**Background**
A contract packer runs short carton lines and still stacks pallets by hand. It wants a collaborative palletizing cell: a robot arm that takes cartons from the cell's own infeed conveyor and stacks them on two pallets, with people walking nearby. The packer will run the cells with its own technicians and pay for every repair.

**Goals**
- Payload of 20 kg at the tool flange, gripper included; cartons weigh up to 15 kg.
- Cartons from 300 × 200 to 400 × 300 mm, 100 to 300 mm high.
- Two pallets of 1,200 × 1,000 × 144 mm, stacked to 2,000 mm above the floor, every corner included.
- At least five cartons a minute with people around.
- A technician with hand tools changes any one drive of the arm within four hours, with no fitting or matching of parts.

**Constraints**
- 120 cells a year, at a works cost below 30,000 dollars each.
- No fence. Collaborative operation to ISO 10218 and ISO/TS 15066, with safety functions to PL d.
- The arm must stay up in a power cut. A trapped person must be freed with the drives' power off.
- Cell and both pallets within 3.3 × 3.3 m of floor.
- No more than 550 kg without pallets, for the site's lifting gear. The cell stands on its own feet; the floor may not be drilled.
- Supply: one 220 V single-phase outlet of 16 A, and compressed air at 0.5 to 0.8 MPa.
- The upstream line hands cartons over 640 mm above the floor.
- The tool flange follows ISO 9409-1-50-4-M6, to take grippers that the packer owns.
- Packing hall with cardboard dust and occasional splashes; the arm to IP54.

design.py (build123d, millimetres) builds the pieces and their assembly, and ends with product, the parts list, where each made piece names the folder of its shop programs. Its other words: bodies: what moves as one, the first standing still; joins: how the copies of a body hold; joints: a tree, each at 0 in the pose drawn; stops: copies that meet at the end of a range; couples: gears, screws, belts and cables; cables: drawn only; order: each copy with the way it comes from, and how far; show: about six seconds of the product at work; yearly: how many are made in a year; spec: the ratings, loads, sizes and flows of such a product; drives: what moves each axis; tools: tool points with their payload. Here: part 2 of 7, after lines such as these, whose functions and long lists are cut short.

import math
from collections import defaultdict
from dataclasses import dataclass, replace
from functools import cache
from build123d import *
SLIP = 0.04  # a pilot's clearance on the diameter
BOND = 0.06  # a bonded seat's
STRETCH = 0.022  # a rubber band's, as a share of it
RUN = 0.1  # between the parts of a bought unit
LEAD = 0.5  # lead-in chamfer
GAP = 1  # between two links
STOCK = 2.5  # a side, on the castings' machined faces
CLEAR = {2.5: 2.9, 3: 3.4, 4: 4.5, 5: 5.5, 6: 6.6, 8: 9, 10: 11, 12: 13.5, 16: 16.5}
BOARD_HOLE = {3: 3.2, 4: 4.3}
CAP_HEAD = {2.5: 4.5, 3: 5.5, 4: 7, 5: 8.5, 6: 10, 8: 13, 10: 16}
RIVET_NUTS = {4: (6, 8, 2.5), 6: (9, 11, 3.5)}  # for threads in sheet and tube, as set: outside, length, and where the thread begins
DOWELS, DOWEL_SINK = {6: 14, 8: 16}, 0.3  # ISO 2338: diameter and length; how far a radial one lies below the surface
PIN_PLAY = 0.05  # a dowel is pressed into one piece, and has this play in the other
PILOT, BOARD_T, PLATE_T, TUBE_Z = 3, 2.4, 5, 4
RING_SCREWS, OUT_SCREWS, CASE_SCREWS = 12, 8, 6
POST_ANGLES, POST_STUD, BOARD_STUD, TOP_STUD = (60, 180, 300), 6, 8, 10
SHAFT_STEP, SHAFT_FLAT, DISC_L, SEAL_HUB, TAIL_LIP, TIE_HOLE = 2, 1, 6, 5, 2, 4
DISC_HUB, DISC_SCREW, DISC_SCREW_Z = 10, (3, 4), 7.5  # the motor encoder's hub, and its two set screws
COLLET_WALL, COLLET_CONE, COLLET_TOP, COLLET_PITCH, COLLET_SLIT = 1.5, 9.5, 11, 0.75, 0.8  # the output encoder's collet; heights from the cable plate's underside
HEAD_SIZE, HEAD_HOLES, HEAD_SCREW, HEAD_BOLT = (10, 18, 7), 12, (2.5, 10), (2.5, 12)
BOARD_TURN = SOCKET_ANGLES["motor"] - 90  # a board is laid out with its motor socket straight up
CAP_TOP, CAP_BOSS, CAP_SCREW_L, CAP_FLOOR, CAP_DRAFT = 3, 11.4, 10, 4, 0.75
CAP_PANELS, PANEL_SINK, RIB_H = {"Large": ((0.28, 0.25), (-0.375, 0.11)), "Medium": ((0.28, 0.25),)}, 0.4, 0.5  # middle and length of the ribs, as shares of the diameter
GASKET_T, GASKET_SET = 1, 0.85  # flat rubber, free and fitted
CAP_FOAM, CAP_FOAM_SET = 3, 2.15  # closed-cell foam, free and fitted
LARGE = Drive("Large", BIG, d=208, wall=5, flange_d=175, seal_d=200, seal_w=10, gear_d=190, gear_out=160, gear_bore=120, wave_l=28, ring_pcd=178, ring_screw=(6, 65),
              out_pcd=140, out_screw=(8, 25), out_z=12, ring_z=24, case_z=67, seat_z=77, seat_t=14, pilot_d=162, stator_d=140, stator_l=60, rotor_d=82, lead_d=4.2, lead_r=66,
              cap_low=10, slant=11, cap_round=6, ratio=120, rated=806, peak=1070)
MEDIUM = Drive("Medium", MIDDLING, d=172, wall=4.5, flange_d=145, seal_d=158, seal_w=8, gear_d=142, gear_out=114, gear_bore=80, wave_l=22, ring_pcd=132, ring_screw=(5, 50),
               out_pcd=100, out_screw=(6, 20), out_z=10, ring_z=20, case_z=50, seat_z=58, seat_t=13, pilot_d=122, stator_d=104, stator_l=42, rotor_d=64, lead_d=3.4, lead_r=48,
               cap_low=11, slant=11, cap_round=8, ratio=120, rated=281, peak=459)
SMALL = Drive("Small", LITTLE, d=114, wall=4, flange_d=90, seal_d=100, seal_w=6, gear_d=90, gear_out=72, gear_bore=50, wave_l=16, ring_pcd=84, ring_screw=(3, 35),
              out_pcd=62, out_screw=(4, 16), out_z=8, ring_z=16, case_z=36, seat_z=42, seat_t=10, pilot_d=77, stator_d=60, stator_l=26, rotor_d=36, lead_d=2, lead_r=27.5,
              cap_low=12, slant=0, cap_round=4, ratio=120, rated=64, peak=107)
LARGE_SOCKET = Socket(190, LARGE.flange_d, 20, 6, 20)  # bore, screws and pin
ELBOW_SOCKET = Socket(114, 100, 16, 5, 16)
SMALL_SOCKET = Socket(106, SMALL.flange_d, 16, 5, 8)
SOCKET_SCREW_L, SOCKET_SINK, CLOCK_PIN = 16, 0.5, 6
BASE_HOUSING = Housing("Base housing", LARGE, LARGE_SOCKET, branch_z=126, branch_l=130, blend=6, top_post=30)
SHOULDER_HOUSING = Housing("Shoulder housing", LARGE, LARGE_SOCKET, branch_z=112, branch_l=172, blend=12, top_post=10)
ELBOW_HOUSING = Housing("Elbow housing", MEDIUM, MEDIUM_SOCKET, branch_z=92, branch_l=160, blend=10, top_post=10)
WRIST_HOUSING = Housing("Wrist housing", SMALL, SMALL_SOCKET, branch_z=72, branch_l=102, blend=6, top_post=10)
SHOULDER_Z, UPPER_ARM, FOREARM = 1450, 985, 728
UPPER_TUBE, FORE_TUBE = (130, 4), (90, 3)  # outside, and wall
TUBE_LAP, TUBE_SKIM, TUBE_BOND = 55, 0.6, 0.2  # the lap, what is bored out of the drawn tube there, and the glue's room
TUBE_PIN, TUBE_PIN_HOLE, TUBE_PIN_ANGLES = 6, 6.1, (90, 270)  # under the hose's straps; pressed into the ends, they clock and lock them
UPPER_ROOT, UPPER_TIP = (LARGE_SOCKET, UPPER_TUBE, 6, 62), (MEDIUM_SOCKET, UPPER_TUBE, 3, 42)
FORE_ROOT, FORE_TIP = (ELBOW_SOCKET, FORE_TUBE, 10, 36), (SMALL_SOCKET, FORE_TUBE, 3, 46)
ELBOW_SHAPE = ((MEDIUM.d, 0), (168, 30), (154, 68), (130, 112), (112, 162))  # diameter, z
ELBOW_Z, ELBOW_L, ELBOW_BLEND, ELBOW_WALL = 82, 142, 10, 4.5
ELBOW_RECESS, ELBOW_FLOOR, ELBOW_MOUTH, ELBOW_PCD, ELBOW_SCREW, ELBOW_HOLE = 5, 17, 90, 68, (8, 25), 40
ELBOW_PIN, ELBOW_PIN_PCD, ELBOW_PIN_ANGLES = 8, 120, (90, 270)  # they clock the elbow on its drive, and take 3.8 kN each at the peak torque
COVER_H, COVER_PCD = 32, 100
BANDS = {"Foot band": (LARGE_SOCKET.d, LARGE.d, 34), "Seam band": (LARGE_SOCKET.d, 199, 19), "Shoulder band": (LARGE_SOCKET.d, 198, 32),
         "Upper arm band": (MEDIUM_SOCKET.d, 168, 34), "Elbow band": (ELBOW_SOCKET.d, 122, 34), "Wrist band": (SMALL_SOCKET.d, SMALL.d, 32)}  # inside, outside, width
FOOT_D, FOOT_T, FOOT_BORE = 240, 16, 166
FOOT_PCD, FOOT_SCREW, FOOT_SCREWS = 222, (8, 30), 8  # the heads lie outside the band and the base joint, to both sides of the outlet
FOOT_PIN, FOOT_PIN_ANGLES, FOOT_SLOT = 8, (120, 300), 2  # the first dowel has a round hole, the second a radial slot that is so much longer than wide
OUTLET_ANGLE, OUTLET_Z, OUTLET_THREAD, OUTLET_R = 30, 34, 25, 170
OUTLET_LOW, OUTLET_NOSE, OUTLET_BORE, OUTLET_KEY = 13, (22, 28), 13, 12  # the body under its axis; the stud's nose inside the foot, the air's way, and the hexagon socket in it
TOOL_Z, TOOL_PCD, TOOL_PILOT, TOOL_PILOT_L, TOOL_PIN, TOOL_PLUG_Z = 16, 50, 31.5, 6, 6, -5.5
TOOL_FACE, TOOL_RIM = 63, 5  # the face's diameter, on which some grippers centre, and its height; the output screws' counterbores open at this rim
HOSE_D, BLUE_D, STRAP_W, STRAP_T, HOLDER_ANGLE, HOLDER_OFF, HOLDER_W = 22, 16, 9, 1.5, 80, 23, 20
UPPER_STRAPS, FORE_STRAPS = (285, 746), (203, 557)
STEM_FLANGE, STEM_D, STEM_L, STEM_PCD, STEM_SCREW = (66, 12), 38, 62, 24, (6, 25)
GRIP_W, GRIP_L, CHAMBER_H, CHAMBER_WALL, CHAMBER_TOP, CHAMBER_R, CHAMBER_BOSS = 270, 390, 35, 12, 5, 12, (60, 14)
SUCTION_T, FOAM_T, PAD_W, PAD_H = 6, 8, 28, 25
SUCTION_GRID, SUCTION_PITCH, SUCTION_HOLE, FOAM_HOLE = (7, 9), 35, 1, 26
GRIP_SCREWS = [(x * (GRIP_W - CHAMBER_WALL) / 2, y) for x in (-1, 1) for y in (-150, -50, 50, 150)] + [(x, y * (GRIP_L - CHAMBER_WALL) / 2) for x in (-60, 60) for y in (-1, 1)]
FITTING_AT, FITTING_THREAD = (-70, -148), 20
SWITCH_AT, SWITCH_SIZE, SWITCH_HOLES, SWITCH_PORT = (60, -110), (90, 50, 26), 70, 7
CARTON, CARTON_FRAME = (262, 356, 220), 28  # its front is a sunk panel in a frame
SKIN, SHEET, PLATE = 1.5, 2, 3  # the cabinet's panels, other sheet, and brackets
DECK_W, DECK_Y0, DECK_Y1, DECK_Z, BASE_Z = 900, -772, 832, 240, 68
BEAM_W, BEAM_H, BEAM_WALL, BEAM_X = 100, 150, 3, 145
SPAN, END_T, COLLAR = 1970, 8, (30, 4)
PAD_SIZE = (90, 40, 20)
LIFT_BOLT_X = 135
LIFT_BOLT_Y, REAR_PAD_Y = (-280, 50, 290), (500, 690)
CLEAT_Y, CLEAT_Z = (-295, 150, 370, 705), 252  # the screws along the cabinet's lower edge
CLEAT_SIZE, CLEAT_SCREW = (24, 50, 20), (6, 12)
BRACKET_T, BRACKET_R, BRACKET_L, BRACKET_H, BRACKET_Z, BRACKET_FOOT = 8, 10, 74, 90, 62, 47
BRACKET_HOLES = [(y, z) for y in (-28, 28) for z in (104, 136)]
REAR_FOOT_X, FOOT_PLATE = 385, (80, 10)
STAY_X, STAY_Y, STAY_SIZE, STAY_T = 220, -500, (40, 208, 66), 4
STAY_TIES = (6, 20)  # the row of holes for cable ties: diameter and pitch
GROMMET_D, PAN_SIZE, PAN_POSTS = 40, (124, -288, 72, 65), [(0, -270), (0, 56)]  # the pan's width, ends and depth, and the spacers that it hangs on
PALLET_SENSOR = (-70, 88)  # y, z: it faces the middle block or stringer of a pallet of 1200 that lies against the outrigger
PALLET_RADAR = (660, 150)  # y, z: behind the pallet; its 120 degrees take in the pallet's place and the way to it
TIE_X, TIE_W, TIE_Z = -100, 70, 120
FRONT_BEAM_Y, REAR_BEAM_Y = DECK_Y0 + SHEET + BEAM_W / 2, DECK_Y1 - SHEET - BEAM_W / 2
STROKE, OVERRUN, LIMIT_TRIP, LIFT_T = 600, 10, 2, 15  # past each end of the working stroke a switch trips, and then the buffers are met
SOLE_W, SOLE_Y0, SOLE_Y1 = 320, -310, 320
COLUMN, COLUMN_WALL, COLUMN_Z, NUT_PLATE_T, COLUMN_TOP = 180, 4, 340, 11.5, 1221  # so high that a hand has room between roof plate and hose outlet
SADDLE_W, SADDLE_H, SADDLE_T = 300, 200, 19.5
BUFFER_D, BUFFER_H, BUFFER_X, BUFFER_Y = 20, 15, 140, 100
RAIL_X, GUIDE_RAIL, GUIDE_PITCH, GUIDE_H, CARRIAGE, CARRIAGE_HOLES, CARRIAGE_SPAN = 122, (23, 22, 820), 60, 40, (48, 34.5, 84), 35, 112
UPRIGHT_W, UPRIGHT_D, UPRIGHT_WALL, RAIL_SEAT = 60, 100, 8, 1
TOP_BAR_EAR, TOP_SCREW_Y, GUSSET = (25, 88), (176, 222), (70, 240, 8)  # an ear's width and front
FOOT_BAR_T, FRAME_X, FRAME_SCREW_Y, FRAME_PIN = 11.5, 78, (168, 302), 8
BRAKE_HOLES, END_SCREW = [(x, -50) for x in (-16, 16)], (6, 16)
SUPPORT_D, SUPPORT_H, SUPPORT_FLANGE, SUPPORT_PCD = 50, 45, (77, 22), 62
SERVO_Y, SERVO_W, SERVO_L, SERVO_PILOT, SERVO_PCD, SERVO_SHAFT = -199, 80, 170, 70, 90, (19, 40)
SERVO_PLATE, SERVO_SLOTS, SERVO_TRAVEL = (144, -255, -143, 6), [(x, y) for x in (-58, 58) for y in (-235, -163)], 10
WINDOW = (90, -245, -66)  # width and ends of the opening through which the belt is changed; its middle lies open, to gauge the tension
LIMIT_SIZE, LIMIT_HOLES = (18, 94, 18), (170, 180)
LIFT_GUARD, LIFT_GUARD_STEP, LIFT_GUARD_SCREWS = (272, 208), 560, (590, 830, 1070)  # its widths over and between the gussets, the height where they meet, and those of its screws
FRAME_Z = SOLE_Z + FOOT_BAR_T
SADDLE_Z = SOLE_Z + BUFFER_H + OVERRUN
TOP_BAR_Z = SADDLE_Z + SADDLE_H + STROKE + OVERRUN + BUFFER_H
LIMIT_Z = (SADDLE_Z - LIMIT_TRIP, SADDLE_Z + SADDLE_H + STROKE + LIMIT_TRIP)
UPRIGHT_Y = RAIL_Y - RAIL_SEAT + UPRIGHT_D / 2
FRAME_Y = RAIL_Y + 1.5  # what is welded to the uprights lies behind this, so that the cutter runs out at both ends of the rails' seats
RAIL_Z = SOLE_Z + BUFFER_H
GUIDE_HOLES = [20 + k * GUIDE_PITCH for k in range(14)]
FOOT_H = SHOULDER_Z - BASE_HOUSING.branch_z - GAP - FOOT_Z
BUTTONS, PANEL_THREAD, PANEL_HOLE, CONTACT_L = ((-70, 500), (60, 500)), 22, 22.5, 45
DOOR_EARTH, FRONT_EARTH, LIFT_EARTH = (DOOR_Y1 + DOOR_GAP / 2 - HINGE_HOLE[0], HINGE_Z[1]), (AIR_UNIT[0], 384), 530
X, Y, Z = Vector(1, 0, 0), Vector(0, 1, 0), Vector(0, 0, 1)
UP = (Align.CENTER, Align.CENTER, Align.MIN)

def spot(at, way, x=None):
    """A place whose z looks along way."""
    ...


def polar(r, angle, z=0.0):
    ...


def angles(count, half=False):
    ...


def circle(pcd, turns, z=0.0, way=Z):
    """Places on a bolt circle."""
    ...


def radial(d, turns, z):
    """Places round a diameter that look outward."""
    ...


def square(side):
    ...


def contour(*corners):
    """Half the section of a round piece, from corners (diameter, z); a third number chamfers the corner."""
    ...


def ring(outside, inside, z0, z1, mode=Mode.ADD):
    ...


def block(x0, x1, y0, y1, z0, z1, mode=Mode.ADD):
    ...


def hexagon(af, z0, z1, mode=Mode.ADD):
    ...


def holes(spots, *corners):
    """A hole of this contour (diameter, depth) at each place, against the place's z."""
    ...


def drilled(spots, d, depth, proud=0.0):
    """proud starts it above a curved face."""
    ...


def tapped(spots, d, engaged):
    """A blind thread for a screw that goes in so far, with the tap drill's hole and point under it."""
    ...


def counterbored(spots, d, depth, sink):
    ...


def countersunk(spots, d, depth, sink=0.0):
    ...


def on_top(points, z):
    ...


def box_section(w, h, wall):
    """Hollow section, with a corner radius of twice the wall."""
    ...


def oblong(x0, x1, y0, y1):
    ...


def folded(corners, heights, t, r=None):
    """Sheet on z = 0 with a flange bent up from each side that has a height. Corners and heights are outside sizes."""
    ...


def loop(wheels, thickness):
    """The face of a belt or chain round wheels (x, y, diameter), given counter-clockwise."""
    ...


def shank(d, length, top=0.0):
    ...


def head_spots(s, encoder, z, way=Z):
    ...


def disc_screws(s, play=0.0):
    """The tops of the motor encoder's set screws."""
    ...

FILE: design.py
def motor_disc(s):
    """Two set screws hold it, so that it comes off for a change of the brake."""
    bore = s.bearing[0] - 2 * SHAFT_STEP
    hub = bore + 2 * DISC_SCREW[1]
    with BuildPart() as disc:
        revolve(contour((bore, 0), (bore + 4, 0), (bore + 4, 1), (s.disc_d, 1), (s.disc_d, DISC_L - 1), (hub, DISC_L - 1), (hub, DISC_HUB, 0.3), (bore, DISC_HUB)), Axis.Z)
        drilled(disc_screws(s), DISC_SCREW[0], DISC_SCREW[1] + 1)
    return disc.part


def collet_d(s):
    return s.tube_d + 2 * COLLET_WALL


def output_disc(s):
    """Its hub is pressed into the tail bearing up to a shoulder at z = 0, so that it runs true to the head on the same plate. The wire tube only turns it, by the slit collet above."""
    bore, (hub, _, _, between) = s.tube_d + BOND, s.tail_bearing
    with BuildPart() as disc:
        revolve(contour((bore, -DISC_L, LEAD), (s.disc_d, -DISC_L), (s.disc_d, -2), (between - 0.5, -2), (between - 0.5, 0), (hub + 0.01, 0), (hub + 0.01, PLATE_T, 0.3),
                        (collet_d(s), PLATE_T), (collet_d(s), COLLET_CONE), (s.tube_d + 1, COLLET_TOP), (s.tube_d, COLLET_TOP), (s.tube_d, PLATE_T + 1), (bore, PLATE_T)), Axis.Z)
        with Locations((0, 0, PLATE_T)), PolarLocations(0, 2, angular_range=180):
            Box(hub, COLLET_SLIT, COLLET_TOP, align=UP, mode=Mode.SUBTRACT)
    return disc.part


def collet_nut(s):
    """Its cone closes the collet. With it undone, cable plate and encoder lift off the tube, and board, brake and output flange can follow."""
    with BuildPart() as part:
        hexagon(collet_d(s) + 4, PLATE_T + 0.5, COLLET_TOP)
        revolve(contour((0, 0), (collet_d(s), 0), (collet_d(s), COLLET_CONE), (s.tube_d + 1, COLLET_TOP), (0, COLLET_TOP)), Axis.Z, mode=Mode.SUBTRACT)
    return part.part


def make_encoder_head():
    with BuildPart() as head:
        Box(*HEAD_SIZE, align=UP)
        with GridLocations(1, HEAD_HOLES, 1, 2):
            Hole(CLEAR[HEAD_SCREW[0]] / 2)
    return head.part


def drive_board(s):
    with BuildPart() as board:
        ring(s.board_d, s.tube_d + 4, 0, BOARD_T)
        drilled(circle(s.post_pcd, [a - BOARD_TURN for a in POST_ANGLES], BOARD_T), BOARD_HOLE[s.screw], BOARD_T)
    return board.part


def cable_plate(s):
    """Carries the output encoder's bearing and head, and takes the wires' ties."""
    hub, arm, (_, race, width, _) = s.disc_d / 2 + HEAD_SIZE[0] + 1, 3 * s.screw + 1, s.tail_bearing
    with BuildPart() as plate:
        with BuildSketch():
            Circle(hub)
            for a in POST_ANGLES:
                with Locations(polar(s.post_pcd / 4, a)):
                    SlotCenterToCenter(s.post_pcd / 2, arm, rotation=a)
        extrude(amount=PLATE_T)
        revolve(contour((0, 0), (race + BOND + 2 * LEAD, 0), (race + BOND, LEAD), (race + BOND, width), (race - TAIL_LIP, width), (race - TAIL_LIP, PLATE_T), (0, PLATE_T)), Axis.Z, mode=Mode.SUBTRACT)
        drilled(circle(s.post_pcd, POST_ANGLES, PLATE_T), CLEAR[s.screw], PLATE_T)
        drilled(circle(2 * hub - 11, [a + 40 for a in POST_ANGLES], PLATE_T), TIE_HOLE, PLATE_T)
        drilled(head_spots(s, "output encoder", PLATE_T), HEAD_BOLT[0], PLATE_T)
    return plate.part


def tube_seal(s):
    """Keeps the gear's grease out of the hollow shaft. Drawn as fitted; free, its lip is 0.8 smaller and its case 0.2 larger"""
    outside, width = s.tube_seal
    with BuildPart() as part:
        revolve(contour((s.tube_d, width), (outside, width, 0.3), (outside, 0), (outside - 2, 0), (outside - 2, width - 1), (s.tube_d + 2, width - 1), (s.tube_d, width - 2)), Axis.Z)
    return part.part


def wire_tube(g):
    """Turns with the output; the wires run through it."""
    d, bore = g.stack.tube_d, g.stack.tube_d - 2 * g.stack.tube_wall
    with BuildPart() as tube:
        revolve(contour((bore, 0, 0.3), (d, 0, 0.3), (d, g.tube_l, 0.3), (bore, g.tube_l, 0.3)), Axis.Z)
    return tube.part


def seal(g):
    """Drawn as fitted; free, its lip is 1.5 smaller and its case 0.3 larger"""
    with BuildPart() as part:
        revolve(contour((g.flange_d - 0.1, 0), (g.seal_d, 0), (g.seal_d, g.seal_w, LEAD), (g.seal_d - 3, g.seal_w), (g.seal_d - 3, 2), (g.flange_d + 3, 2), (g.flange_d - 0.1, 4)), Axis.Z)
    return part.part


def flange_back(g):
    """What every output flange has toward its reducer: the seal's track, the pilot, and the wire tube's seat."""
    s, top = g.stack, g.out_z + PILOT
    return ((g.flange_d - 0.1, g.out_z, 1), (g.gear_bore - SLIP, g.out_z), (g.gear_bore - SLIP, top, LEAD),
            (s.tube_d + BOND, top, LEAD), (s.tube_d + BOND, TUBE_Z), (s.tube_d - 2 * s.tube_wall, TUBE_Z))


def spigot_holes(k, z):
    drilled(radial(k.bore, angles(k.count, True), z), k.screw, 2 * k.screw + 1, 1)
    drilled(radial(k.bore, [0], z), CLOCK_PIN, 2 * k.screw + 1, 1)


def output_flange(g, k):
    """Its rim is the spigot that the next branch is screwed to."""
    front, hollow, way = -GAP - k.depth, k.bore - 2 * (k.screw + 3), g.stack.tube_d - 2 * g.stack.tube_wall
    with BuildPart() as flange:
        revolve(contour((hollow, 0), (hollow, front, LEAD), (g.flange_d - 0.1, front, 1), *flange_back(g), (way, 0, 1)), Axis.Z)
        drilled(circle(g.out_pcd, angles(OUT_SCREWS, True), g.out_z), CLEAR[g.out_screw[0]], g.out_z)
        spigot_holes(k, -GAP - k.depth / 2)
    return flange.part


def make_large_flange():
    return output_flange(LARGE, LARGE_SOCKET)


def make_small_flange():
    return output_flange(SMALL, SMALL_SOCKET)


FLANGE_GRIP = 10  # 1 more than the metal under a counterbored screw's head


def make_elbow_flange():
    g, front = MEDIUM, -GAP - ELBOW_RECESS
    with BuildPart() as flange:
        revolve(contour((g.stack.tube_d - 2 * g.stack.tube_wall, front, 1), (g.flange_d - 0.1, front, 1), *flange_back(g)), Axis.Z)
        counterbored(circle(g.out_pcd, angles(OUT_SCREWS, True), front, -Z), g.out_screw[0], g.out_z - front, g.out_z - front - FLANGE_GRIP + 1)
        drilled(circle(ELBOW_PCD, angles(OUT_SCREWS), front, -Z), ELBOW_SCREW[0], g.out_z + PILOT - front)
        seat, core = DOWELS[ELBOW_PIN] / 2, ELBOW_PIN - 0.2
        holes(circle(ELBOW_PIN_PCD, ELBOW_PIN_ANGLES, front, -Z), (ELBOW_PIN, 0), (ELBOW_PIN, seat), (core, seat), (core, seat + 2), (0, seat + 2 + 0.3 * core))
    return flange.part


def make_tool_flange():
    g, way = SMALL, SMALL.stack.tube_d - 2 * SMALL.stack.tube_wall
    with BuildPart() as flange:
        revolve(contour((way, TOOL_PILOT_L - TOOL_Z), (TOOL_PILOT, TOOL_PILOT_L - TOOL_Z), (TOOL_PILOT, -TOOL_Z, LEAD), (TOOL_FACE, -TOOL_Z, LEAD), (TOOL_FACE, TOOL_RIM - TOOL_Z), (g.flange_d - 0.1, TOOL_RIM - TOOL_Z, LEAD), *flange_back(g)), Axis.Z)
        counterbored(circle(g.out_pcd, angles(OUT_SCREWS, True), -TOOL_Z, -Z), g.out_screw[0], g.out_z + TOOL_Z, TOOL_Z)
        tapped(circle(TOOL_PCD, angles(4, True), -TOOL_Z, -Z), 6, 8)
        holes(circle(TOOL_PCD, [0], -TOOL_Z, -Z), (TOOL_PIN, 0), (TOOL_PIN, 6), (5.8, 6), (5.8, 8), (0, 9.7))
        holes(radial(g.flange_d, [90], TOOL_PLUG_Z), (8, -1), (8, 12), (6.8, 12), (6.8, g.flange_d / 2), (0, g.flange_d / 2))
    return flange.part


def make_tool_socket():
    """M8 socket, 8 poles."""
    with BuildPart() as socket:
        revolve(contour((4, -8), (8, -8), (8, 0), (10, 0), (10, 3), (8, 3), (8, 10), (4, 10)), Axis.Z)
    return socket.part


# ================================================================ housings, caps and links
def blended(blend):
    """Rounds the seam where a branch meets its barrel."""
    fillet([e for e in edges() if e.geom_type == GeomType.BSPLINE and e.bounding_box().min.X > 0], blend)


def branch_plane(z):
    return Plane(origin=(0, 0, z), x_dir=Z, z_dir=X)


def branch_room(k, length, wall, past):
    """The cored room of a branch, about its own axis; it narrows to the socket's stock."""
    neck = length - k.depth - 6
    return contour((0, 0), (k.d - 2 * wall, 0), (k.d - 2 * wall, neck - 12), (k.bore - 2 * STOCK, neck), (k.bore - 2 * STOCK, length + past), (0, length + past))


def socket_screws(k, length):
    """The ring of screws of a socket, about the branch's own axis."""
    return radial(k.d, angles(k.count, True), length - k.depth / 2)


def cut_socket(k, length, at=Plane.XY):
    with BuildPart(mode=Mode.PRIVATE) as bore:
        revolve(contour((0, length - k.depth), (k.bore, length - k.depth), (k.bore, length - LEAD), (k.bore + 2 * LEAD, length), (0, length)), Axis.Z)
    add(at.location * bore.part, mode=Mode.SUBTRACT)
    countersunk([at.location * p for p in socket_screws(k, length)], k.screw, (k.d - k.bore) / 2 + 2, SOCKET_SINK)
    with Locations(at.location * Pos((k.d + k.bore) / 4, 0, length - k.slot)):
        Box(k.d - k.bore, CLOCK_PIN + PIN_PLAY, k.slot, align=UP, mode=Mode.SUBTRACT)


def rim_plane(h):
    """The housing's rear face, slanted so that the cap is a wedge."""
    return Plane(Pos(0, 0, h.rim_z) * Rot(0, -h.drive.slant, 0))


@cache
def housing_outside(h, past=0.0):
    with BuildPart() as body:
        with Locations((0, 0, -past)):
            Cylinder(h.drive.d / 2, h.length + 2 * past, align=UP, rotation=(0, 0, 180))
        with BuildSketch(branch_plane(h.branch_z)):
            Circle(h.socket.d / 2)
        extrude(amount=h.branch_l + past)
        blended(h.blend)
    return body.part


@cache
def housing_room(h, past=1.0):
    """What the sand core leaves, with the flange on which the drive is seated."""
    g = h.drive
    inside, mouth = g.d - 2 * g.wall, g.seal_d - 2 * STOCK
    with BuildPart(mode=Mode.PRIVATE) as branch:
        revolve(branch_room(h.socket, h.branch_l, g.wall, past), Axis.Z)
    with BuildPart() as room:
        revolve(contour((0, -past), (mouth, -past), (mouth, g.seal_w + 4), (inside, g.seal_w + 12), (inside, h.length + past), (0, h.length + past)), Axis.Z)
        ring(g.d, inside - 8, g.seat_z - STOCK, g.seat_z + g.seat_t, Mode.SUBTRACT)
        fillet([e for e in edges().filter_by(GeomType.CIRCLE) if abs(e.radius - inside / 2) < 0.1 and abs(e.center().Z - g.seat_z) < 2 * g.seat_t - 1], 3)
        add(branch_plane(h.branch_z).location * branch.part)
        ring(g.d - g.wall, g.pilot_d - 2 * STOCK, g.seat_z - STOCK, g.seat_z + g.seat_t, Mode.SUBTRACT)
    return room.part


def housing(h):
    g = h.drive
    with BuildPart() as casting:
        add(housing_outside(h))
        add(housing_room(h), mode=Mode.SUBTRACT)
        split(bisect_by=rim_plane(h), keep=Keep.BOTTOM)
        revolve(contour((0, 0), (g.seal_d + 2 * LEAD, 0), (g.seal_d, LEAD), (g.seal_d, g.seal_w + 1), (g.gear_d + 2, g.seal_w + 1), (g.gear_d + 2, g.seat_z),
                        (g.pilot_d, g.seat_z), (g.pilot_d, g.seat_z + g.seat_t), (0, g.seat_z + g.seat_t)), Axis.Z, mode=Mode.SUBTRACT)
        drilled(circle(g.ring_pcd, angles(RING_SCREWS, True), g.seat_z, -Z), g.ring_screw[0], g.seat_t)
        cut_socket(h.socket, h.branch_l, branch_plane(h.branch_z))
    return casting.part


def make_base_housing():
    return housing(BASE_HOUSING)


def make_shoulder_housing():
    return housing(SHOULDER_HOUSING)


def make_elbow_housing():
    return housing(ELBOW_HOUSING)


def make_wrist_housing():
    return housing(WRIST_HOUSING)


TAPER = math.tan(math.radians(CAP_DRAFT))


def dome(d, z0, z1, r):
    """A moulded cylinder with draft and a rounded top."""
    with BuildPart(mode=Mode.PRIVATE) as solid:
        revolve(contour((0, z0), (d, z0), (d - 2 * (z1 - z0) * TAPER, z1), (0, z1)), Axis.Z)
        fillet(edges().filter_by(GeomType.CIRCLE).sort_by(Axis.Z)[-1], r)
    return solid.part


def screw_bosses(pcd, d, z0, z1):
    """Three moulded wells, each with a floor for a cap screw's head."""
    well, deep = CAP_HEAD[d] + 0.6, z1 - z0 - CAP_FLOOR
    with BuildPart(mode=Mode.PRIVATE) as post:
        revolve(contour((0, z0), (well + 4.5, z0), (well + 4.5 + 2 * (z1 - z0) * TAPER, z1 - 2), (0, z1 - 2)), Axis.Z)
    with PolarLocations(pcd / 2, len(POST_ANGLES), POST_ANGLES[0]):
        add(post.part)
    holes(circle(pcd, POST_ANGLES, z1), (well + 2 * deep * TAPER, 0), (well, deep), (CLEAR[d], deep), (CLEAR[d], z1 - z0), (0, z1 - z0))


def cap_rim(g):
    return Plane(Pos(0, 0, -g.cap_mid) * Rot(0, -g.slant, 0))


def cap(g):
    """Its top is z = 0. The wedge-shaped caps have a sunk, ribbed panel toward the branch, and the large ones a second across from it."""
    s, deep = g.stack, 2 * g.cap_mid - g.cap_low + 1
    with BuildPart() as part:
        add(dome(g.d, -deep, 0, g.cap_round))
        add(dome(g.d - 2 * CAP_TOP, -deep, -CAP_TOP, g.cap_round - CAP_TOP), mode=Mode.SUBTRACT)
        split(bisect_by=cap_rim(g), keep=Keep.TOP)
        screw_bosses(s.post_pcd, s.screw, -CAP_BOSS, 0)
        fillet([e for e in edges().filter_by(GeomType.CIRCLE) if e.radius < 2 * s.screw and abs(e.arc_center.Z + CAP_TOP) < 0.01], 1)
        for x, length in CAP_PANELS.get(g.name, ()):
            with BuildSketch() as panel:
                with Locations((x * g.d, 0)):
                    RectangleRounded((length + 0.04) * g.d, 0.38 * g.d, 0.03 * g.d)
                Circle(g.d / 2 - g.cap_round - 2, mode=Mode.INTERSECT)
            extrude(amount=-CAP_TOP - PANEL_SINK)  # the wall follows the panel
            extrude(panel.sketch, -PANEL_SINK, mode=Mode.SUBTRACT)
            with BuildSketch():
                with Locations((x * g.d, 0)), GridLocations(1, 0.05 * g.d, 1, 7):
                    SlotOverall(length * g.d, 0.03 * g.d)
            extrude(amount=-PANEL_SINK - RIB_H, mode=Mode.SUBTRACT)
    return part.part


def gasket(g):
    stretch = 1 / math.cos(math.radians(g.slant))
    with BuildPart() as part:
        with BuildSketch():
            for r, mode in ((g.d / 2 - 0.3, Mode.ADD), (g.d / 2 - g.wall, Mode.SUBTRACT)):
                Ellipse(r * stretch, r, mode=mode) if g.slant else Circle(r, mode=mode)
        extrude(amount=CAP_FOAM)
    return part.part


def elbow_barrel(grow, past):
    """Half the section of the elbow's barrel, grown on the radius."""
    (d0, z0), (d1, z1) = ELBOW_SHAPE[0], ELBOW_SHAPE[-1]
    with BuildSketch(Plane.XZ.rotated((0, 0, 180))) as half:
        with BuildLine():
            Spline(*[(d / 2 + grow, z) for d, z in ELBOW_SHAPE], tangents=((0, 1), (0, 1)))
            Polyline((d0 / 2 + grow, z0), *[(d0 / 2 + grow, z0 - past)] * bool(past), (0, z0 - past), (0, z1 + past), *[(d1 / 2 + grow, z1 + past)] * bool(past), (d1 / 2 + grow, z1))
        make_face()
    return half.sketch


@cache
def elbow_outside(past=0.0):
    with BuildPart() as body:
        revolve(elbow_barrel(0, past), Axis.Z)
        with BuildSketch(branch_plane(ELBOW_Z)):
            Circle(ELBOW_SOCKET.d / 2)
        extrude(amount=ELBOW_L + past)
        blended(ELBOW_BLEND)
    return body.part


@cache
def elbow_room(past=1.0):
    length = ELBOW_SHAPE[-1][1]
    with BuildPart(mode=Mode.PRIVATE) as branch:
        revolve(branch_room(ELBOW_SOCKET, ELBOW_L, ELBOW_WALL + 1, past), Axis.Z)
    with BuildPart() as room:
        revolve(elbow_barrel(-ELBOW_WALL, 0), Axis.Z)
        revolve(contour((0, -1), (200, -1), (200, ELBOW_FLOOR + 25), (148, ELBOW_FLOOR + 2), (0, ELBOW_FLOOR + 2)), Axis.Z, mode=Mode.SUBTRACT)
        fillet(edges().filter_by_position(Axis.Z, ELBOW_FLOOR + 6, ELBOW_FLOOR + 25), 4)
        revolve(contour((ELBOW_MOUTH, length + 1), (ELBOW_MOUTH, length - 16), (140, length - 40), (140, length + 1)), Axis.Z, mode=Mode.SUBTRACT)
        revolve(contour((0, -past), (ELBOW_HOLE, -past), (ELBOW_HOLE, length - 20), (ELBOW_MOUTH, length - 20), (ELBOW_MOUTH, length + past), (0, length + past)), Axis.Z)
        add(branch_plane(ELBOW_Z).location * branch.part)
    return room.part


def make_elbow():
    """Dowelled on the elbow drive's flange, and bolted to it through its open back; it carries the forearm."""
    with BuildPart() as casting:
        add(elbow_outside())
        add(elbow_room(), mode=Mode.SUBTRACT)
        revolve(contour((0, 0), (MEDIUM.flange_d + 2 * LEAD, 0), (MEDIUM.flange_d, LEAD), (MEDIUM.flange_d, ELBOW_RECESS), (0, ELBOW_RECESS)), Axis.Z, mode=Mode.SUBTRACT)
        counterbored(circle(ELBOW_PCD, angles(OUT_SCREWS), ELBOW_FLOOR + 2), ELBOW_SCREW[0], ELBOW_FLOOR, 2)
        drilled(circle(ELBOW_PIN_PCD, ELBOW_PIN_ANGLES, 0, -Z), ELBOW_PIN + PIN_PLAY, ELBOW_FLOOR + 3)
        tapped(circle(COVER_PCD, POST_ANGLES, ELBOW_SHAPE[-1][1]), 4, CAP_SCREW_L - CAP_FLOOR)
        cut_socket(ELBOW_SOCKET, ELBOW_L, branch_plane(ELBOW_Z))
    return casting.part


def make_elbow_cover():
    d = ELBOW_SHAPE[-1][0]
    with BuildPart() as cover:
        add(dome(d, 0, COVER_H, 8))
        add(dome(d - 2 * CAP_TOP, 0, COVER_H - CAP_TOP, 8 - CAP_TOP), mode=Mode.SUBTRACT)
        screw_bosses(COVER_PCD, 4, 0, COVER_H)
        add(dome(d, 0, COVER_H, 8), mode=Mode.INTERSECT)
    return cover.part


def make_cover_gasket():
    with BuildPart() as part:
        ring(ELBOW_SHAPE[-1][0], ELBOW_MOUTH, 0, GASKET_T)
        drilled(circle(COVER_PCD, POST_ANGLES, GASKET_T), CLEAR[4], GASKET_T)
    return part.part


def tube_bore(tube):
    return tube[0] - 2 * tube[1] + TUBE_SKIM


def tube_end(k, tube, collar, flare, pin_z):
    """From a socket's spigot (below z = 0) in a hollow curve down to a tube, into which it is bonded and pinned."""
    d, neck = tube[0], collar + flare
    lap, hollow = tube_bore(tube) - TUBE_BOND, k.bore - 2 * (k.screw + 2)
    way = min(lap - 7, hollow)
    with BuildPart() as end:
        with BuildSketch(Plane.XZ):
            with BuildLine():
                Polyline((d / 2, neck), (lap / 2, neck), (lap / 2, neck + TUBE_LAP - 1), (lap / 2 - 1, neck + TUBE_LAP), (way / 2, neck + TUBE_LAP),
                         *[(way / 2, collar + flare / 2), (hollow / 2, -2)] * (hollow > way), (hollow / 2, -k.depth + 0.5), (k.bore / 2 - 1.05, -k.depth + 0.5),
                         (k.bore / 2 - 0.05, -k.depth + 1.5), (k.bore / 2 - 0.05, 0), (k.d / 2, 0), (k.d / 2, collar))
                TangentArc((d / 2, neck), (k.d / 2, collar), tangent=(0, -1))
            make_face()
        revolve(axis=Axis.Z)
        spigot_holes(k, -k.depth / 2)
        drilled(radial(lap, TUBE_PIN_ANGLES, neck + pin_z), TUBE_PIN, 8, 1)
    return end.part


def make_upper_arm_root():
    return tube_end(*UPPER_ROOT, UPPER_PINS[0])


def make_upper_arm_tip():
    return tube_end(*UPPER_TIP, UPPER_PINS[1])


def make_forearm_root():
    return tube_end(*FORE_ROOT, FORE_PINS[0])


def make_forearm_tip():
    return tube_end(*FORE_TIP, FORE_PINS[1])


UPPER_START, FORE_START = SHOULDER_HOUSING.branch_l + sum(UPPER_ROOT[2:]), ELBOW_L + sum(FORE_ROOT[2:])
UPPER_TUBE_L = UPPER_ARM - UPPER_START - ELBOW_HOUSING.branch_l - sum(UPPER_TIP[2:])
FORE_TUBE_L = FOREARM - FORE_START - WRIST_HOUSING.branch_l - sum(FORE_TIP[2:])
# From each end of a tube to its dowels.
UPPER_PINS = UPPER_STRAPS[0] - UPPER_START, UPPER_START + UPPER_TUBE_L - UPPER_STRAPS[1]
FORE_PINS = FORE_STRAPS[0] - FORE_START, FORE_START + FORE_TUBE_L - FORE_STRAPS[1]


def arm_tube(tube, length, pins):
    (d, wall), bore, deep = tube, tube_bore(tube), TUBE_LAP + 1
    with BuildPart() as part:
        revolve(contour((bore, 0, LEAD), (d, 0), (d, length), (bore, length, LEAD), (bore, length - deep), (d - 2 * wall, length - deep - 1), (d - 2 * wall, deep + 1), (bore, deep)), Axis.Z)
        drilled(radial(d, TUBE_PIN_ANGLES, pins[0]) + radial(d, TUBE_PIN_ANGLES, length - pins[1]), TUBE_PIN_HOLE, wall + 2, 1)
    return part.part


def make_upper_arm_tube():
    return arm_tube(UPPER_TUBE, UPPER_TUBE_L, UPPER_PINS)


def make_forearm_tube():
    return arm_tube(FORE_TUBE, FORE_TUBE_L, FORE_PINS)


def band(name):
    """A rubber sleeve over a socket's screws."""
    inside, outside, width = BANDS[name]
    with BuildPart() as sleeve:
        ring(outside, round(inside * (1 - STRETCH)), -width, 0)
        fillet([e for e in edges().filter_by(GeomType.CIRCLE) if e.radius > inside / 2 + 1], 2)
    return sleeve.part


def foot_screws(z):
    return circle(FOOT_PCD, [OUTLET_ANGLE + a for a in angles(FOOT_SCREWS, True)], z)


def make_foot():
    with BuildPart() as foot:
        revolve(contour((FOOT_BORE, 0, LEAD), (FOOT_D, 0, LEAD), (FOOT_D, FOOT_T, 2), (LARGE_SOCKET.d, FOOT_T), (LARGE_SOCKET.d, FOOT_H, LEAD), (FOOT_BORE, FOOT_H)), Axis.Z)
        cut_socket(LARGE_SOCKET, FOOT_H)
        drilled(foot_screws(FOOT_T), CLEAR[FOOT_SCREW[0]], FOOT_T)
        drilled(circle(FOOT_PCD, FOOT_PIN_ANGLES[:1], FOOT_T), FOOT_PIN + PIN_PLAY, FOOT_T)
        with BuildSketch():
            with PolarLocations(FOOT_PCD / 2, 1, FOOT_PIN_ANGLES[1]):
                SlotCenterToCenter(FOOT_SLOT, FOOT_PIN + PIN_PLAY)
        extrude(amount=FOOT_T, mode=Mode.SUBTRACT)
        drilled(radial(LARGE_SOCKET.d, [OUTLET_ANGLE], OUTLET_Z), OUTLET_THREAD, 16, 1)
    return foot.part


def swivel(play):
    """The stud's ribbed neck, on which the elbow turns."""
    d = OUTLET_NOSE[0] + play
    return (d, 9), (d, 13 - play), (d + 3, 13 - play), (d + 3, 17 + play), (d, 17 + play), (d, 22 + play), (0, 22 + play)


def make_outlet_stud():
    """It is screwed in from inside the foot, by a key in its nose, while the elbow stands still. Then the vacuum tube is pushed into the nose, where an O-ring seals it."""
    (d, length), seat, socket = OUTLET_NOSE, 20, 14
    with BuildPart() as part:
        revolve(contour((0, -length), (d, -length, LEAD), (d, -11), (OUTLET_THREAD, -11), (OUTLET_THREAD, 0), (OUTLET_THREAD + 5, 0), (OUTLET_THREAD + 5, 9, 1), *swivel(0)), Axis.Z)
        drilled([spot((0, 0, -length), -Z)], BLUE_D + 0.2, seat)
        hexagon(OUTLET_KEY, seat - length, seat + socket - length, Mode.SUBTRACT)
        ring(OUTLET_BORE, 0, seat + socket - length, 30, Mode.SUBTRACT)
    return part.part


def make_hose_outlet():
    """A swivelling push-in elbow: z runs out from the foot, x up, and the hose leaves toward +y. The hose's tube has a sealed seat behind that of its conduit."""
    reach = OUTLET_R - LARGE_SOCKET.d / 2
    with BuildPart() as outlet:
        block(-OUTLET_LOW, 54, -24, 24, 22, reach + 26)
        fillet(edges().filter_by(Axis.Y).group_by(Axis.Z)[-1], 26)
        fillet([e for e in edges() if abs(abs(e.center().Y) - 24) < 0.01 and e.center().Z > 23], 8)
        ring(33, 0, 9 + RUN, 24)
        with Locations(spot((6, 20, reach), Y)):
            Cylinder(17, 22, align=UP)
        revolve(contour((0, 9), *swivel(RUN)), Axis.Z, mode=Mode.SUBTRACT)
        holes([spot((6, 42, reach), Y)], (HOSE_D + 0.5, 0), (HOSE_D + 0.5, 14), (BLUE_D + 0.2, 14), (BLUE_D + 0.2, 32), (OUTLET_BORE, 32), (OUTLET_BORE, 48), (0, 48))
        drilled([spot((0, 0, 20), -Z)], BLUE_D, reach - 12)
    return outlet.part

def strap(tube):
    """Round the tube, and over a bar in the holder's foot; its catch is left out"""
    with BuildPart() as part:
        extrude(loop([(0, 0, tube[0]), (tube[0] / 2 - 4, 0, 16)], STRAP_T), STRAP_W / 2, both=True)
    return part.part


def holder(tube):
    """An eye for the hose, on a foot through which the strap is threaded."""
    r, band = tube[0] / 2, strap(tube)
    with BuildPart() as part:
        with Locations((r + HOLDER_OFF, 0)):
            Cylinder(HOLDER_OFF - 1, HOLDER_W)
        block(r - 5, r + 8, -12, 12, -HOLDER_W / 2, HOLDER_W / 2)
        with Locations((r + HOLDER_OFF, 0)):
            Hole(HOSE_D / 2 + 1)
        Hole(r)
        add(band, mode=Mode.SUBTRACT)
    return part.part


def make_upper_arm_strap():
    return strap(UPPER_TUBE)


def make_forearm_strap():
    return strap(FORE_TUBE)


def make_upper_arm_holder():
    return holder(UPPER_TUBE)


def make_forearm_holder():
    return holder(FORE_TUBE)


# ================================================================ gripper
def make_stem():
    """z = 0 lies on the tool flange."""
    d, t = STEM_FLANGE
    with BuildPart() as stem:
        revolve(contour((0, TOOL_PILOT_L - 1), (TOOL_PILOT - SLIP, TOOL_PILOT_L - 1, LEAD), (TOOL_PILOT - SLIP, 0), (d, 0, LEAD), (d, -t, 1), (STEM_D, -t), (STEM_D, -STEM_L, LEAD), (0, -STEM_L)), Axis.Z)
        drilled(circle(TOOL_PCD, angles(4, True)), CLEAR[6], t)
        drilled(circle(TOOL_PCD, [0]), TOOL_PIN + 0.1, t)
        tapped(circle(STEM_PCD, angles(4), -STEM_L, -Z), STEM_SCREW[0], STEM_SCREW[1] - CHAMBER_BOSS[1] + 1)
    return stem.part


def switch_holes():
    return [(SWITCH_AT[0] + x * SWITCH_HOLES / 2, SWITCH_AT[1]) for x in (-1, 1)]


def make_chamber():
    """The vacuum chamber, open below; its top is z = 0."""
    with BuildPart() as chamber:
        with BuildSketch():
            RectangleRounded(GRIP_W, GRIP_L, 6)
        extrude(amount=-CHAMBER_H)
        with BuildSketch(Plane.XY.offset(-CHAMBER_H)):
            RectangleRounded(GRIP_W - 2 * CHAMBER_WALL, GRIP_L - 2 * CHAMBER_WALL, CHAMBER_R)
        extrude(amount=CHAMBER_H - CHAMBER_TOP, mode=Mode.SUBTRACT)
        ring(CHAMBER_BOSS[0], 0, -CHAMBER_BOSS[1], -1)
        ring(STEM_D + SLIP, 0, -1, 0, Mode.SUBTRACT)
        drilled(circle(STEM_PCD, angles(4)), CLEAR[STEM_SCREW[0]], CHAMBER_BOSS[1])
        tapped([spot((x, y, -CHAMBER_H), -Z) for x, y in GRIP_SCREWS], 4, 9)
        drilled(on_top([FITTING_AT], 0), FITTING_THREAD, CHAMBER_TOP)
        drilled(on_top(switch_holes(), 0), 4, CHAMBER_TOP)
        drilled(on_top([SWITCH_AT], 0), SWITCH_PORT, CHAMBER_TOP)
    return chamber.part


def make_chamber_gasket():
    with BuildPart() as part:
        with BuildSketch():
            RectangleRounded(GRIP_W, GRIP_L, 6)
            RectangleRounded(GRIP_W - 2 * CHAMBER_WALL, GRIP_L - 2 * CHAMBER_WALL, CHAMBER_R, mode=Mode.SUBTRACT)
        extrude(amount=GASKET_T)
        drilled(on_top(GRIP_SCREWS, GASKET_T), CLEAR[4], GASKET_T)
    return part.part


def suction_grid(d):
    with Locations((0, PAD_W / 2)), GridLocations(SUCTION_PITCH, SUCTION_PITCH, *SUCTION_GRID):
        Circle(d / 2, mode=Mode.SUBTRACT)


def make_suction_plate():
    with BuildPart() as plate:
        with BuildSketch():
            RectangleRounded(GRIP_W, GRIP_L, 6)
            suction_grid(SUCTION_HOLE)
        extrude(amount=SUCTION_T)
        countersunk([spot((x, y, 0), -Z) for x, y in GRIP_SCREWS], 4, SUCTION_T)
    return plate.part


def make_foam():
    with BuildPart() as foam:
        with BuildSketch():
            with Locations((0, PAD_W / 2)):
                RectangleRounded(GRIP_W, GRIP_L - PAD_W, 6)
            suction_grid(FOAM_HOLE)
        extrude(amount=FOAM_T)
    return foam.part


def make_edge_pad():
    """The carton's front edge lies against it."""
    with BuildPart() as pad:
        Box(GRIP_W, PAD_W, PAD_H, align=UP)
    return pad.part


def make_vacuum_fitting():
    """Push-in fitting for tube of 16."""
    with BuildPart() as fitting:
        revolve(contour((0, -CHAMBER_TOP - 2), (FITTING_THREAD, -CHAMBER_TOP - 2), (FITTING_THREAD, 0), (24, 0), (24, 20, 2), (0, 20)), Axis.Z)
        hexagon(27, 0, 8)
        holes([spot((0, 0, 20), Z)], (BLUE_D + 0.2, 0), (BLUE_D + 0.2, 14), (12, 14), (12, 30), (0, 30))
    return fitting.part


def make_vacuum_switch():
    with BuildPart() as body:
        Box(*SWITCH_SIZE, align=UP)
        fillet(edges().filter_by(Axis.Z), 4)
        counterbored(on_top([(x * SWITCH_HOLES / 2, 0) for x in (-1, 1)], SWITCH_SIZE[2]), 4, SWITCH_SIZE[2], SWITCH_SIZE[2] - 20)
        drilled([spot((0, 0, 0), -Z)], SWITCH_PORT, 10)
    return body.part


def make_carton():
    with BuildPart() as carton:
        Box(*CARTON, align=UP)
        chamfer(edges(), 2)
        with BuildSketch(Plane.XZ.offset(CARTON[1] / 2)):
            with Locations((0, CARTON[2] / 2)):
                Rectangle(CARTON[0] - 2 * CARTON_FRAME, CARTON[2] - 2 * CARTON_FRAME)
        extrude(amount=-3, taper=45, mode=Mode.SUBTRACT)
    return carton.part


# ================================================================ base
BEAM_Z = BASE_Z + BEAM_H / 2
LONG_BEAM_L = REAR_BEAM_Y - FRONT_BEAM_Y - BEAM_W
TIE_HOLES = (TIE_X - 20, TIE_X + 20)
STAY_HOLES = (STAY_Y - 50, STAY_Y - 170)


def beam(length):
    """Along z, about its middle; its y is upright in the base."""
    extrude(box_section(BEAM_W, BEAM_H, BEAM_WALL), length / 2, both=True)


def make_front_beam():
    """Its ends are the outriggers."""
    with BuildPart() as part:
        beam(SPAN - 2 * END_T)
        drilled([spot((-BEAM_W / 2, TIE_Z - BEAM_Z, x), -X) for x in TIE_HOLES], RIVET_NUTS[6][0], BEAM_WALL)
    return part.part


def make_long_beam():
    with BuildPart() as part:
        beam(LONG_BEAM_L)
    return part.part


def make_rear_beam():
    with BuildPart() as part:
        beam(DECK_W - 2 * SHEET - 1)
        drilled([spot((0, -BEAM_H / 2, x * REAR_FOOT_X), -Y) for x in (-1, 1)], 19, BEAM_WALL)
    return part.part


def make_beam_end():
    with BuildPart() as plate:
        with BuildSketch():
            RectangleRounded(BEAM_W, BEAM_H, 2 * BEAM_WALL)
        extrude(amount=END_T)
        drilled(on_top([(y, z - BEAM_Z) for y, z in BRACKET_HOLES], END_T), 8, END_T)
    return plate.part


def make_beam_collar():
    """A doubler above and below each outrigger's root."""
    with BuildPart() as plate:
        Box(COLLAR[0], BEAM_W - 4 * BEAM_WALL, COLLAR[1], align=UP)
    return plate.part


def make_foot_bracket():
    with BuildPart() as bracket:
        add(folded(oblong(0, BRACKET_L, -BEAM_W / 2 + 4, BEAM_W / 2 - 4), (0, 0, 0, BRACKET_H), BRACKET_T, BRACKET_R))
        fillet(edges().filter_by(Axis.Z).group_by(Axis.X)[-1], 12)
        drilled(on_top([(BRACKET_FOOT, 0)], BRACKET_T), 16, BRACKET_T)
        drilled([spot((BRACKET_T, y, z - BRACKET_Z), X) for y, z in BRACKET_HOLES], CLEAR[8], BRACKET_T)
    return bracket.part


def tapped_plate(side, t):
    with BuildPart() as plate:
        with BuildSketch():
            RectangleRounded(side, side, 6)
            Circle(8, mode=Mode.SUBTRACT)
        extrude(amount=t)
    return plate.part


def make_foot_plate():
    return tapped_plate(*FOOT_PLATE)


def make_bolt_pad():
    """Carries the deck, and takes the lift's bolts."""
    with BuildPart() as pad:
        Box(*PAD_SIZE, align=UP)
        drilled(on_top([(LIFT_BOLT_X - BEAM_X, 0)], PAD_SIZE[2]), 10, PAD_SIZE[2])
    return pad.part


def make_cleat():
    """Lies on the deck inside the cabinet's wall, x = 0, which is screwed to it from outside."""
    w, length, t = CLEAT_SIZE
    with BuildPart() as cleat:
        block(-w, 0, -length / 2, length / 2, 0, t)
        fillet(edges().filter_by(Axis.Z), 3)
        tapped([spot((0, 0, CLEAT_Z - DECK_Z), X)], CLEAT_SCREW[0], CLEAT_SCREW[1] - SKIN)
    return cleat.part


def make_deck():
    """Upside down, as it is folded: z = 0 is the top, and its x is the base's -x."""
    high, half = DECK_Z - BASE_Z, DECK_W / 2
    with BuildPart() as deck:
        add(folded(oblong(-half, half, DECK_Y0, DECK_Y1), [high] * 4, SHEET))
        for x in (-1, 1):
            block(x * (half - SHEET), x * half, DECK_Y0, FRONT_BEAM_Y + BEAM_W / 2 + 0.5, high - BEAM_H - 0.5, high, Mode.SUBTRACT)
        block(-50, 50, PAN_SIZE[1] + 8, PAN_SIZE[2] - 8, 0, SHEET, Mode.SUBTRACT)
        drilled(on_top([(x * LIFT_BOLT_X, y) for x in (-1, 1) for y in LIFT_BOLT_Y], SHEET), 13, SHEET)
        drilled(on_top([(-STAY_X, y) for y in STAY_HOLES], SHEET), RIVET_NUTS[4][0], SHEET)
        drilled(on_top([(0, REAR_PAD_Y[1])], SHEET), GROMMET_D, SHEET)
        drilled([spot((-x, DECK_Y0, DECK_Z - TIE_Z), -Y) for x in TIE_HOLES], 11, SHEET)
        for (y, z), d in ((PALLET_SENSOR, CLEAR[16]), (PALLET_RADAR, PANEL_HOLE)):
            drilled([spot((x * half, y, DECK_Z - z), X * x) for x in (-1, 1)], d, SHEET)
    return deck.part


def make_belt_pan():
    """Shuts the lift's belt in from below. With its two screws out it slides away under the beams, and brake and pulley come off downward."""
    w, y0, y1, deep = PAN_SIZE
    with BuildPart() as pan:
        add(folded(oblong(-w / 2, w / 2, y0, y1), [deep] * 4, SHEET))
        drilled(on_top(PAN_POSTS, SHEET), CLEAR[6], SHEET)
    return pan.part


def make_deck_grommet():
    """Its lower lip is left out"""
    with BuildPart() as grommet:
        revolve(contour((GROMMET_D - 8, -4), (GROMMET_D + 0.4, -4, LEAD), (GROMMET_D + 0.4, 0), (GROMMET_D + 6, 0), (GROMMET_D + 6, 2, LEAD), (GROMMET_D - 8, 2)), Axis.Z)
    return grommet.part


def make_cable_stay():
    """The angle on the deck to which the conveyor's cables are tied."""
    w, length, high = STAY_SIZE
    with BuildPart() as stay:
        add(folded(oblong(-w / 2, w / 2, -length, 0), (0, 0, high, 0), STAY_T))
        drilled(on_top([(0, y - STAY_Y) for y in STAY_HOLES], STAY_T), CLEAR[4], STAY_T)
        d, pitch = STAY_TIES
        drilled(on_top([(0, y - STAY_Y) for y in range(STAY_HOLES[1] + pitch, STAY_HOLES[0], pitch)], STAY_T), d, STAY_T)
    return stay.part


def make_pallet_sensor():
    """Flush photoelectric sensor with an M16 barrel."""
    with BuildPart() as sensor:
        revolve(contour((0, -40), (16, -40), (16, 0), (22, 0), (22, 3, 1), (0, 3)), Axis.Z)
    return sensor.part


def make_pallet_radar():
    """Flat, and black like the base's skirt, in which it sits."""
    with BuildPart() as radar:
        revolve(contour((0, -30), (PANEL_THREAD, -30, LEAD), (PANEL_THREAD, 0), (56, 0), (56, 5, 2), (0, 5)), Axis.Z)
    return radar.part


# ================================================================ lift
UPRIGHT_L = TOP_BAR_Z - LIFT_T - FRAME_Z
COLUMN_L = COLUMN_TOP - LIFT_T - COLUMN_Z - NUT_PLATE_T
CARRIAGE_Z = [SADDLE_Z + SADDLE_H / 2 + k * CARRIAGE_SPAN / 2 for k in (-1, 1)]
BUFFERS = [(x * BUFFER_X, BUFFER_Y) for x in (-1, 1)]
FRAME_SCREWS, FRAME_PINS = [(x * FRAME_X, y) for x in (-1, 1) for y in FRAME_SCREW_Y], [(x * FRAME_X, sum(FRAME_SCREW_Y) / 2) for x in (-1, 1)]
TOP_SCREWS, FRAME_BACK = [(x * RAIL_X, y) for x in (-1, 1) for y in TOP_SCREW_Y], UPRIGHT_Y + UPRIGHT_D / 2


def make_sole_plate():
    """Faced flat, and welded to nothing: the screw's bearing and the rails' frame stand on one plane."""
    with BuildPart() as plate:
        with BuildSketch():
            with Locations((0, (SOLE_Y0 + SOLE_Y1) / 2)):
                RectangleRounded(SOLE_W, SOLE_Y1 - SOLE_Y0, 15)
            with Locations((0, 225)):
                RectangleRounded(116, 130, 20, mode=Mode.SUBTRACT)
            with Locations((0, sum(WINDOW[1:]) / 2)):
                RectangleRounded(WINDOW[0], WINDOW[2] - WINDOW[1], 15, mode=Mode.SUBTRACT)
            Circle(17, mode=Mode.SUBTRACT)
        extrude(amount=LIFT_T)
        drilled(on_top([(x * LIFT_BOLT_X, y) for x in (-1, 1) for y in LIFT_BOLT_Y], LIFT_T), CLEAR[10], LIFT_T)
        drilled(circle(SUPPORT_PCD, angles(4, True), LIFT_T) + on_top(BUFFERS, LIFT_T), 6, LIFT_T)
        drilled(on_top(SERVO_SLOTS, LIFT_T), 8, LIFT_T)
        drilled(on_top(FRAME_SCREWS, LIFT_T), 10, LIFT_T)
        drilled(on_top(FRAME_PINS, LIFT_T), FRAME_PIN, LIFT_T)
        drilled(on_top(BRAKE_HOLES + PAN_POSTS, LIFT_T), CLEAR[6], LIFT_T)
    return plate.part


def make_foot_bar():
    """Joins the uprights; its underside is ground square to the rails' seats."""
    with BuildPart() as bar:
        with BuildSketch():
            with Locations((0, (FRAME_Y + SOLE_Y1) / 2)):
                RectangleRounded(SOLE_W, SOLE_Y1 - FRAME_Y, 8)
                RectangleRounded(116, 110, 20, mode=Mode.SUBTRACT)
        extrude(amount=FOOT_BAR_T)
        drilled(on_top(FRAME_SCREWS + [(x * LIFT_BOLT_X, LIFT_BOLT_Y[2]) for x in (-1, 1)], FOOT_BAR_T), CLEAR[10], FOOT_BAR_T)
        drilled(on_top(FRAME_PINS, FOOT_BAR_T), FRAME_PIN + PIN_PLAY, FOOT_BAR_T)
    return bar.part


def make_servo_plate():
    """Slides in its slots to tension the belt."""
    w, y0, y1, t = SERVO_PLATE
    with BuildPart() as plate:
        with BuildSketch():
            with Locations((0, (y0 + y1) / 2)):
                RectangleRounded(w, y1 - y0, 8)
            with Locations((0, SERVO_Y)):
                Circle(SERVO_PILOT / 2 + 0.25, mode=Mode.SUBTRACT)
            with Locations(*SERVO_SLOTS):
                SlotCenterToCenter(SERVO_TRAVEL, CLEAR[8], rotation=90, mode=Mode.SUBTRACT)
        extrude(amount=t)
        drilled([Pos(0, SERVO_Y) * p for p in circle(SERVO_PCD, angles(4, True), t)], 6, t)
    return plate.part


def make_upright():
    """Its rail lies in a milled seat."""
    face = -UPRIGHT_D / 2
    with BuildPart() as upright:
        extrude(box_section(UPRIGHT_W, UPRIGHT_D, UPRIGHT_WALL), UPRIGHT_L)
        block(-GUIDE_RAIL[0] / 2 - 0.05, GUIDE_RAIL[0] / 2 + 0.05, face, face + RAIL_SEAT, 0, UPRIGHT_L, Mode.SUBTRACT)
        drilled([spot((0, face, RAIL_Z - FRAME_Z + z), -Y) for z in GUIDE_HOLES], 6, UPRIGHT_WALL)
        drilled([spot((-UPRIGHT_W / 2, y - UPRIGHT_Y, z - FRAME_Z), -X) for y in LIMIT_HOLES for z in LIMIT_Z], 4, UPRIGHT_WALL)
        drilled([spot((0, -face, z - FRAME_Z), Y) for z in (LIFT_EARTH, *LIFT_GUARD_SCREWS)], 4, UPRIGHT_WALL)
    return upright.part


def guard_holes():
    return [(x * RAIL_X, z) for x in (-1, 1) for z in LIFT_GUARD_SCREWS]


def make_lift_guard():
    """On the uprights' backs; it parts the saddle's bay from the switchgear's."""
    wide, narrow = LIFT_GUARD
    with BuildPart() as guard:
        block(-wide / 2, wide / 2, LIFT_GUARD_STEP, TOP_BAR_Z + LIFT_T, 0, SHEET)
        block(-narrow / 2, narrow / 2, FRAME_Z + 2, LIFT_GUARD_STEP, 0, SHEET)
        fillet(edges().filter_by(Axis.Z), 6)
        drilled(on_top(guard_holes(), SHEET), CLEAR[4], SHEET)
    return guard.part


def make_upright_cap():
    with BuildPart() as plate:
        block(-UPRIGHT_W / 2, UPRIGHT_W / 2, FRAME_Y, FRAME_BACK, 0, LIFT_T)
        fillet(edges().filter_by(Axis.Z), 2 * UPRIGHT_WALL)
        drilled(on_top([(0, y) for y in TOP_SCREW_Y], LIFT_T), 10, LIFT_T)
    return plate.part


def make_gusset():
    length, high, t = GUSSET
    with BuildPart() as gusset:
        with BuildSketch():
            Polygon((10, 0), (length, 0), (length, 15), (15, high), (0, high), (0, 10), align=None)
        extrude(amount=t)
    return gusset.part


def make_top_bar():
    """Screwed on once the rails' seats are milled; its ears carry the upper buffers beside the column's cover."""
    half, (ear, front) = RAIL_X + UPRIGHT_W / 2, TOP_BAR_EAR
    with BuildPart() as bar:
        block(-half, half, front, FRAME_BACK, 0, LIFT_T)
        block(ear - half, half - ear, front, FRAME_Y, 0, LIFT_T, Mode.SUBTRACT)
        fillet(edges().filter_by(Axis.Z), 8)
        drilled(on_top(BUFFERS, LIFT_T), 6, LIFT_T)
        countersunk(on_top(TOP_SCREWS, LIFT_T), 10, LIFT_T)
    return bar.part


def make_buffer():
    with BuildPart() as buffer:
        revolve(contour((0, BUFFER_H), (BUFFER_D, BUFFER_H, 1), (BUFFER_D, 0), *shank(6, 12)), Axis.Z)
    return buffer.part


def rail_section(play):
    """The waisted rail, its foot on y = 0 and its head toward -y."""
    w, h = GUIDE_RAIL[0] / 2 + play, GUIDE_RAIL[1] + play
    side = [(w, 0), (w, -7), (w - 3, -10), (w - 3, -13), (w, -16), (w, -h)]
    with BuildSketch() as section:
        Polygon(*side[::-1], *[(-x, y) for x, y in side], align=None)
    return section.sketch


def make_guide_rail():
    with BuildPart() as rail:
        extrude(rail_section(0), GUIDE_RAIL[2], dir=Z)
        counterbored([spot((0, -GUIDE_RAIL[1], z), -Y) for z in GUIDE_HOLES], 6, GUIDE_RAIL[1], 9)
    return rail.part


def carriage_holes():
    return [spot((x, -GUIDE_H, z), -Y) for x, z in square(CARRIAGE_HOLES)]
